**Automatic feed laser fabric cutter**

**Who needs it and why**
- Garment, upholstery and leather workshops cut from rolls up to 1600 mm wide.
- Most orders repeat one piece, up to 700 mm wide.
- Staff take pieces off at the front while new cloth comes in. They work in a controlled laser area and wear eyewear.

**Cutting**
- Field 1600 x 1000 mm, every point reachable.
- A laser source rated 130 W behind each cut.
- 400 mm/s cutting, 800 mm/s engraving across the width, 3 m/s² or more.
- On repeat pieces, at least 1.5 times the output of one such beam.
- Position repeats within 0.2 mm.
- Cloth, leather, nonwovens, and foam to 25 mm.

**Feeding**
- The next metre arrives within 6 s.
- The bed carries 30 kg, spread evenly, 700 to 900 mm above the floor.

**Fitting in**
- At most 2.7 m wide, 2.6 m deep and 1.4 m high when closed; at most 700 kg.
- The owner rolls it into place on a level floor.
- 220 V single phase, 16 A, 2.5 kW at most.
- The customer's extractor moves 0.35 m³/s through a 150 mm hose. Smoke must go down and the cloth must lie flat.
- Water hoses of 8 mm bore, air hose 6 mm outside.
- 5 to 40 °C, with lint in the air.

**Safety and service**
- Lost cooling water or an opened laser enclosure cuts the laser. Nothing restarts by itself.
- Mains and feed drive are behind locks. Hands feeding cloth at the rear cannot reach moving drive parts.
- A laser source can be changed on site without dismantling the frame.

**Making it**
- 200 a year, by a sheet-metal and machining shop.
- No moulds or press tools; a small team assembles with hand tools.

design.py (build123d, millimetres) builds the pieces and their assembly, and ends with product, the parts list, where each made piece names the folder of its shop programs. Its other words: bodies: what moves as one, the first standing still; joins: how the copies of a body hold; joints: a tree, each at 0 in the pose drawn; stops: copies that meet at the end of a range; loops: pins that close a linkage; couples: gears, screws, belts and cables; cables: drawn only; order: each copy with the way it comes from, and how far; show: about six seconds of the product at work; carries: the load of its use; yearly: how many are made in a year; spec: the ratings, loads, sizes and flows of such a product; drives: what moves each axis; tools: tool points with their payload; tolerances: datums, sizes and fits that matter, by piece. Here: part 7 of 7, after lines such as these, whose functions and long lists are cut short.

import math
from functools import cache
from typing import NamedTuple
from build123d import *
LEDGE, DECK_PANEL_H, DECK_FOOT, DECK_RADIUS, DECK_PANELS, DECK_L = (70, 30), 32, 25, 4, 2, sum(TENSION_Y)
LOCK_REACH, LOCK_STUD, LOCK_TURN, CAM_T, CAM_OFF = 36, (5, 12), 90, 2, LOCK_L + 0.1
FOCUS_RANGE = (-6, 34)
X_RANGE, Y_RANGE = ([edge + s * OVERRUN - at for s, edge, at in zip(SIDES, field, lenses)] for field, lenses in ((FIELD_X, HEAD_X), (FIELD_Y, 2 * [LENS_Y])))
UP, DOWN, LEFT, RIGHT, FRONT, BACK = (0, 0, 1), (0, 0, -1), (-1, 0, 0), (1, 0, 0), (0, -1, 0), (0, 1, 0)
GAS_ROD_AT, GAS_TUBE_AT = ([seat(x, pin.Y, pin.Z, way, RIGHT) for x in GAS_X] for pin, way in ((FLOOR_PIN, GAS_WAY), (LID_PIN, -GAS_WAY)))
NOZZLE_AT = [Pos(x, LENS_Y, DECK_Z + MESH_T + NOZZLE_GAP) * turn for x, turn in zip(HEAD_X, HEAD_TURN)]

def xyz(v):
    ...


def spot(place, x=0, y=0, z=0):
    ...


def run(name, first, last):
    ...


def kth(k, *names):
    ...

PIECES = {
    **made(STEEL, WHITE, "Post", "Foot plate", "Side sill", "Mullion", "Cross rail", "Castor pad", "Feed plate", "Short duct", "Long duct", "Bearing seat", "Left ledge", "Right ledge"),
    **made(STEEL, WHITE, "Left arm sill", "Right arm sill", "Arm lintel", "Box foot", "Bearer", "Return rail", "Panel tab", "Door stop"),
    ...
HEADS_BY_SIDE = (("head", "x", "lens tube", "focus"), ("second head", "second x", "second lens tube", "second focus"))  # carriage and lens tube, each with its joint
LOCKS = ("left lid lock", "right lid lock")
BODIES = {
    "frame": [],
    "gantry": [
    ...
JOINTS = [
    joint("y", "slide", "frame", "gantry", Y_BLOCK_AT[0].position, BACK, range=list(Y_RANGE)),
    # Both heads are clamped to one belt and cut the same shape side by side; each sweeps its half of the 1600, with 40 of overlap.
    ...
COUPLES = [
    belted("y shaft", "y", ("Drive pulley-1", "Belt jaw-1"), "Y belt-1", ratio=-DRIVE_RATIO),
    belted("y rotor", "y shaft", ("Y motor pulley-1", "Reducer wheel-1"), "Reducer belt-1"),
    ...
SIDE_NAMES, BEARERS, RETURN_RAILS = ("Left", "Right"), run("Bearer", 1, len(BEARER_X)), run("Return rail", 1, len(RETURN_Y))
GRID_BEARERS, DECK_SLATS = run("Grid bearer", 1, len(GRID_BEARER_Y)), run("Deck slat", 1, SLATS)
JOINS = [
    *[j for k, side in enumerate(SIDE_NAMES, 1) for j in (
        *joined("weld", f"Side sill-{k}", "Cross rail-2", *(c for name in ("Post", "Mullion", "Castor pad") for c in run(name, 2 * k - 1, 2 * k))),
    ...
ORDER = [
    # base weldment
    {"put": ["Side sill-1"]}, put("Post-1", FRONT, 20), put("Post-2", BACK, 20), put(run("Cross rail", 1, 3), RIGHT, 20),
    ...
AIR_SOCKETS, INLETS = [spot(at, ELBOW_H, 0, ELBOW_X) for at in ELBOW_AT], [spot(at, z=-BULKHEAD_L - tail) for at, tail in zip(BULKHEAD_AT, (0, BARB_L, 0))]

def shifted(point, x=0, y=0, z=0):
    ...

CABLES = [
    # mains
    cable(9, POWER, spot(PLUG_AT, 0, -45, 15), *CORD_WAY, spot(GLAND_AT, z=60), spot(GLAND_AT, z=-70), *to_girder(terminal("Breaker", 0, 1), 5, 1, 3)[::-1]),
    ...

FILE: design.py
product = {
    "name": "Automatic feed laser fabric cutter",
    "yearly": 200,
    "pieces": PIECES,
    "bodies": BODIES,
    "joins": JOINS,
    "joints": JOINTS,
    "stops": [
        *({"joint": "y", "at": at, "between": [f"Y block-{k}", f"Buffer-{k}"]} for k, at in enumerate(Y_RANGE, 1)),
        *({"joint": slide, "at": at, "between": [f"X block-{k}", f"Buffer-{k + 4}"]} for k, ((_, slide, _, _), at) in enumerate(zip(HEADS_BY_SIDE, X_RANGE), 1)),
        *({"joint": focus, "at": at, "between": kth(k, "Lens tube", "Thumb screw")} for k, (*_, focus) in enumerate(HEADS_BY_SIDE, 1) for at in FOCUS_RANGE),
        {"joint": "lid", "at": 0, "between": ["Lid-1", "Lid rest-2"]},
        *({"joint": lock, "at": at, "between": kth(k, "Lock plug", "Lock barrel")} for k, lock in enumerate(LOCKS, 1) for at in (0, LOCK_TURN)),
    ],
    "loops": [{"between": [f"{side} gas tube", "lid"], "at": xyz(at.position), "axis": list(RIGHT)} for side, at in zip(("left", "right"), GAS_TUBE_AT)],
    "couples": COUPLES,
    # Rated is what each motor pulls at full speed, less a tenth for friction: Y 1.1 N m at 1000 rpm, X 0.45 N m at 2000 rpm, feed 4 N m at 310 rpm.
    "drives": [
        {"joint": "y", "by": ["Y motor-1", "Y rotor-1"], "rated": 260, "peak": 700, "speed": 400},
        {"joint": "x", "by": ["X motor-1", "X rotor-1"], "rated": 100, "peak": 300, "speed": 800},
        {"joint": "feed", "by": ["Feed motor-1", "Feed rotor-1"], "rated": 30, "peak": 50, "speed": 225},
    ],
    # The heads carry only their optics.
    "tools": [{"on": f"Nozzle-{k}", "at": xyz(at.position), "payload_kg": 0} for k, at in enumerate(NOZZLE_AT, 1)],
    "cables": CABLES,
    "order": ORDER,
    "show": [
        {"move": {"feed": 360}, "seconds": 1.6, "steady": True},
        {"move": {"x": -320, "y": -450}, "seconds": 1.2},
        {"light": True, "move": {"x": 150, "y": -450}, "seconds": 1.4},
        {"move": {"x": 150, "y": 100}, "seconds": 1.4},
        {"move": {"x": -320, "y": 100}, "seconds": 1.4},
        {"move": {"x": 0, "y": 0}, "seconds": 1},
    ],
    "carries": [{"on": [*DECK_SLATS, *run("Deck panel", 1, DECK_PANELS)], "newtons": 300}],
    # The gantry is squared in a jig, and its dowel holes are reamed through end plate and beam in one go.
    "tolerances": {"together": [[f"{side} end plate", "X beam"] for side in SIDE_NAMES]},
    "spec": {
        "grams": 550000, "volts": 220, "watts": 2500,
        "flows": [{"of": "air", "bar": 0.3, "in": xyz(shifted(socket, z=-4)), "out": xyz(spot(at, z=2)), "bore": 2} for socket, at in zip(AIR_SOCKETS, NOZZLE_AT)],
    },
}
